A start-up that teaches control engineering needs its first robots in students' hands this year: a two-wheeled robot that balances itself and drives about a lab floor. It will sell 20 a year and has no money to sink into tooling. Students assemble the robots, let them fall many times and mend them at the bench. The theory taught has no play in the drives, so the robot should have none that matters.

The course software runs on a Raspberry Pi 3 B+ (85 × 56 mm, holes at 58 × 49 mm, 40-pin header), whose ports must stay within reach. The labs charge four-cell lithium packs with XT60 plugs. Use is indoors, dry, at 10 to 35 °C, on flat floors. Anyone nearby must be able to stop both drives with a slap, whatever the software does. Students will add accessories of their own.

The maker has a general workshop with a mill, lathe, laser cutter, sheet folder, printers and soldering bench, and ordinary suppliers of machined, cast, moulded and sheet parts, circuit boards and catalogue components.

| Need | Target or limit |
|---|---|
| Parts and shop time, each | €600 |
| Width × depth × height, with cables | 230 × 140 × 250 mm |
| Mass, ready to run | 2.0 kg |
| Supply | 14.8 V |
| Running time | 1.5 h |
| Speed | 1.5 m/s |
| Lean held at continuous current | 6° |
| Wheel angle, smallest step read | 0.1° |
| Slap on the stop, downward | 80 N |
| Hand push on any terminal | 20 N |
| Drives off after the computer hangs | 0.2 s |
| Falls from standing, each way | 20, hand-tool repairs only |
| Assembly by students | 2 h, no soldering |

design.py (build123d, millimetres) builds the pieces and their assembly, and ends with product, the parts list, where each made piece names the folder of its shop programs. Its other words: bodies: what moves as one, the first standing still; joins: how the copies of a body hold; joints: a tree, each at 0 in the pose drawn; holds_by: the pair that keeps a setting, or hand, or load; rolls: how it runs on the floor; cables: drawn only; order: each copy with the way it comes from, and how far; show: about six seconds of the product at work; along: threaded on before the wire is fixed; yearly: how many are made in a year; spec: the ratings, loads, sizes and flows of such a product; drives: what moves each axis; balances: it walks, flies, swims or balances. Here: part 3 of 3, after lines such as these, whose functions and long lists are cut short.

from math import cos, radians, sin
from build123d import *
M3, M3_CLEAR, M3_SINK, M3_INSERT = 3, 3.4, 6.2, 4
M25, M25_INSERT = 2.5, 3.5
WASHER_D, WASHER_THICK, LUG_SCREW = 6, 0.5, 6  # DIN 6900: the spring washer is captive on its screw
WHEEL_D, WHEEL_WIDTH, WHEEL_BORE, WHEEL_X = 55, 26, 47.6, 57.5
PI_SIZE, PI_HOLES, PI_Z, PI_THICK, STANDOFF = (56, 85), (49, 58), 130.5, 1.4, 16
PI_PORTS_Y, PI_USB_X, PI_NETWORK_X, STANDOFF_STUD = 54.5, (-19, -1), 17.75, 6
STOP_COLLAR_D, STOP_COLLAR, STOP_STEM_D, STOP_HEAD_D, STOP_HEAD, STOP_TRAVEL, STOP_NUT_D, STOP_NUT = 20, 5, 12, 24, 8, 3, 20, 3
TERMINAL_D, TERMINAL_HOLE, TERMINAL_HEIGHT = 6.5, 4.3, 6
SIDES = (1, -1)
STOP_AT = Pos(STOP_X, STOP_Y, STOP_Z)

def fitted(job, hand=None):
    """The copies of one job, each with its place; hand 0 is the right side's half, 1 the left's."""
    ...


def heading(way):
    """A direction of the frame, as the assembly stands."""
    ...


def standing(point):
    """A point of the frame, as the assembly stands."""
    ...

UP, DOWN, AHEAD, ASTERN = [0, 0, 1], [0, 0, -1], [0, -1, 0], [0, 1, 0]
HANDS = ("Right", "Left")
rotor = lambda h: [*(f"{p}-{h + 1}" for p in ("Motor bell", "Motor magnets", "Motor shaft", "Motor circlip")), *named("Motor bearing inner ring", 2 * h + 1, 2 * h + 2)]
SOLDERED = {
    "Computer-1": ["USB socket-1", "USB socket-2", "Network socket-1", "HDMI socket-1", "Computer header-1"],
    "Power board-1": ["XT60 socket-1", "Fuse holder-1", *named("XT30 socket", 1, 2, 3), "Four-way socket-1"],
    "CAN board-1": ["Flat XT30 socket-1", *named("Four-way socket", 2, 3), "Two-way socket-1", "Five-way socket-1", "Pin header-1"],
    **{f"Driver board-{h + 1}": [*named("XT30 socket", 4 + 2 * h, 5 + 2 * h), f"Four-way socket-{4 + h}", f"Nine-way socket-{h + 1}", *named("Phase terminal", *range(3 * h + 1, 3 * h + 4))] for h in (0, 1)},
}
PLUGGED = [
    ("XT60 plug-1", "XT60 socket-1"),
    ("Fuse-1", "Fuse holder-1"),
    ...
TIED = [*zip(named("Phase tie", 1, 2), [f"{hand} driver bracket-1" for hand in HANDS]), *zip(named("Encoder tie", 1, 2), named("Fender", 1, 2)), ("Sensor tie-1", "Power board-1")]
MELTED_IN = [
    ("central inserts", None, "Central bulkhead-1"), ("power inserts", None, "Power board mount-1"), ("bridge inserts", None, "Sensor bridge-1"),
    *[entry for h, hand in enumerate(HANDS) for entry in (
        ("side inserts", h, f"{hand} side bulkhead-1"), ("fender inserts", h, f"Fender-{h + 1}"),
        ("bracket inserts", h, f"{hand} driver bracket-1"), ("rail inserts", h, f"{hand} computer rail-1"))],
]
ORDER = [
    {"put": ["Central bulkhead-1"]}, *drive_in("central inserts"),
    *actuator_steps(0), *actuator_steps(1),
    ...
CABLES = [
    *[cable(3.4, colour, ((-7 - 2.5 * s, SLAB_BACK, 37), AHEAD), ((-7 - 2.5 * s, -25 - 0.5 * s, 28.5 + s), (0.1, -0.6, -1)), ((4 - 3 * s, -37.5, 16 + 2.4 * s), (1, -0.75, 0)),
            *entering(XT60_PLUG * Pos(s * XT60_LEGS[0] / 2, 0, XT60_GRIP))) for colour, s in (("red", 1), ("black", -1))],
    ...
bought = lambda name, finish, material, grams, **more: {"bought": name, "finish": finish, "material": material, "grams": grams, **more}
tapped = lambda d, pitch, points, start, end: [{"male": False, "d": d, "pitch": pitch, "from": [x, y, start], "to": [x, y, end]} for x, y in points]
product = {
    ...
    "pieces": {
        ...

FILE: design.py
        "XT30 socket": bought("XT30 board connector, 15 A", "#e8c81e plastic", "PA6", 0.9),
        "XT30 plug": bought("XT30 cable plug, 15 A", "#e8c81e plastic", "PA6", 0.9),
        "Flat XT30 socket": bought("XT30PW right-angle board connector, 15 A", "#e8c81e plastic", "PA6", 1.2),
        "MR30 socket": bought("MR30 three-pole cable connector, male, 15 A", "#e8c81e plastic", "PA6", 1.2),
        "MR30 plug": bought("MR30 three-pole cable plug, female, 15 A", "#e8c81e plastic", "PA6", 1.2),
        "Two-way socket": bought("JST GH board connector, 2 ways", "#e9e4d6 plastic", "PA6", 0.1),
        "Two-way plug": bought("JST GH cable plug, 2 ways", "#e9e4d6 plastic", "PA6", 0.1),
        "Five-way socket": bought("JST GH board connector, 5 ways", "#e9e4d6 plastic", "PA6", 0.2),
        "Five-way plug": bought("JST GH cable plug, 5 ways", "#e9e4d6 plastic", "PA6", 0.1),
        "Four-way socket": bought("JST GH board connector, 4 ways", "#e9e4d6 plastic", "PA6", 0.2),
        "Four-way plug": bought("JST GH cable plug, 4 ways", "#e9e4d6 plastic", "PA6", 0.1),
        "Nine-way socket": bought("JST GH board connector, 9 ways", "#e9e4d6 plastic", "PA6", 0.3),
        "Nine-way plug": bought("JST GH cable plug, 9 ways", "#e9e4d6 plastic", "PA6", 0.2),
        "Phase terminal": bought("solder-in screw terminal M3, 30 A", "tin", "brass", 1.3, threads=tapped(M3, 0.5, [(0, 0)], TERMINAL_HEIGHT, 0)),
        "Ring lug": bought("crimp ring terminal M3, 18 AWG, bent 90 degrees, with insulated barrel", "tin", "copper", 0.4),
        "Standoff": bought("hexagon standoff M2.5 x 16, male and female", "nickel", "brass", 2, threads=[
            {"male": True, "d": M25, "pitch": 0.45, "from": [0, 0, 0], "to": [0, 0, -STANDOFF_STUD]}, *tapped(M25, 0.45, [(0, 0)], STANDOFF, STANDOFF - STANDOFF_STUD)]),
        "Insert M3": {"bought": "INSERT M3x5"},
        "Insert M2.5": {"bought": "INSERT M2.5x5"},
        **{f"Screw {size}": {"bought": f"ISO4762 {size}", "finish": "zinc steel"} for size in ("M3x5", "M3x8", "M3x14", "M3x20", "M2.5x5")},
        "Fan screw": {"bought": "TAPPING 2.9x9.5"},
        "Lug screw": bought("socket cap screw M3 x 6 with captive spring washer, DIN 6900", "zinc steel", "steel", 0.8, threads=[
            {"male": True, "d": M3, "pitch": 0.5, "from": [0, 0, 0], "to": [0, 0, WASHER_THICK - LUG_SCREW]}]),
        **{f"{lead} tie": bought(f"cable tie 2.5 x 100, cut off, for the {lead.lower()} leads", "black plastic", "PA6", 0.15) for lead in ("Phase", "Encoder", "Sensor")},
    },
    "bodies": {
        "body": ["Central bulkhead-1"],
        **{f"{hand.lower()} wheel": [f"Wheel-{h + 1}", *rotor(h), f"Encoder magnet-{h + 1}", *(name for name, _ in fitted("wheel screws", h))] for h, hand in enumerate(HANDS)},
        "stop button": ["Stop button-1"],
    },
    "joins": [
        # The inserts are melted in and hold by their knurls
        *[[name, piece, "press"] for job, h, piece in MELTED_IN for name, _ in fitted(job, h)],
        *[[part, piece, "solder"] for piece, parts in SOLDERED.items() for part in parts],
        ["Stacking socket-1", "CAN board-1", "solder"],
        # Plugs, fuse and card hold by their sprung contacts, the GH plugs also by a latch
        *[[a, b, "press"] for a, b in PLUGGED],
        *[[tie, piece, "tie"] for tie, piece in TIED],
        ["Battery pad-1", "Battery strap-1", "glue"],
        # Threadlocker on the screws that carry the motors' reversing torque
        *[[name, f"{piece}-{h + 1}", "glue"] for job, piece in (("wheel screws", "Motor bell"), ("motor screws", "Motor base")) for h in (0, 1) for name, _ in fitted(job, h)],
        *[[f"{piece}-{n}", f"{seat}-{n}", "glue"] for piece, seat in (("Encoder magnet", "Wheel"), ("MR30 socket", "Fender")) for n in (1, 2)],
    ],
    "joints": [
        *[{"name": f"{hand.lower()} wheel", "type": "hinge", "on": "body", "moves": f"{hand.lower()} wheel", "at": standing((s * (WHEEL_X + WHEEL_WIDTH / 2), 0, 0)), "axis": heading((1, 0, 0))}
          for hand, s in zip(HANDS, SIDES)],
        {"name": "stop button", "type": "slide", "on": "body", "moves": "stop button", "at": standing(STOP_AT.position), "axis": DOWN, "range": [0, STOP_TRAVEL], "holds_by": ["Stop switch-1", "Stop button-1"]},
    ],
    # 690 rpm/V gives 0.0138 N m an ampere. The rated 5 A puts 0.65 W into an inductor, some 15 K; the peak of 14.5 A, for a second, 0.27 T into its ferrite.
    # The rated torque holds a lean of 7 degrees; the bare tread passes that on a floor of friction 0.31, and the peak only on carpet or a mat. 3120 deg/s is 1.5 m/s
    "drives": [{"joint": f"{hand.lower()} wheel", "by": [f"Motor base-{n}", f"Motor bell-{n}"], "rated": 0.069, "peak": 0.2, "speed": 3120, "brake": False} for n, hand in enumerate(HANDS, 1)],
    "balances": True,
    "rolls": {"along": heading(AHEAD), "wheels": [["right wheel", "Wheel-1"], ["left wheel", "Wheel-2"]]},
    "cables": CABLES,
    "order": ORDER,
    "show": [{"move": {"roll": mm}, "seconds": seconds} for mm, seconds in ((-25, 0.4), (20, 0.4), (400, 1.8), (-150, 2.2), (15, 0.9), (0, 0.3))],
    "spec": {"size": [136, None, 222], "grams": 1680, "volts": 14.8, "run_hours": 1.5, "loads": [{"on": "Stop switch-1", "newtons": 80, "way": DOWN}]},
}
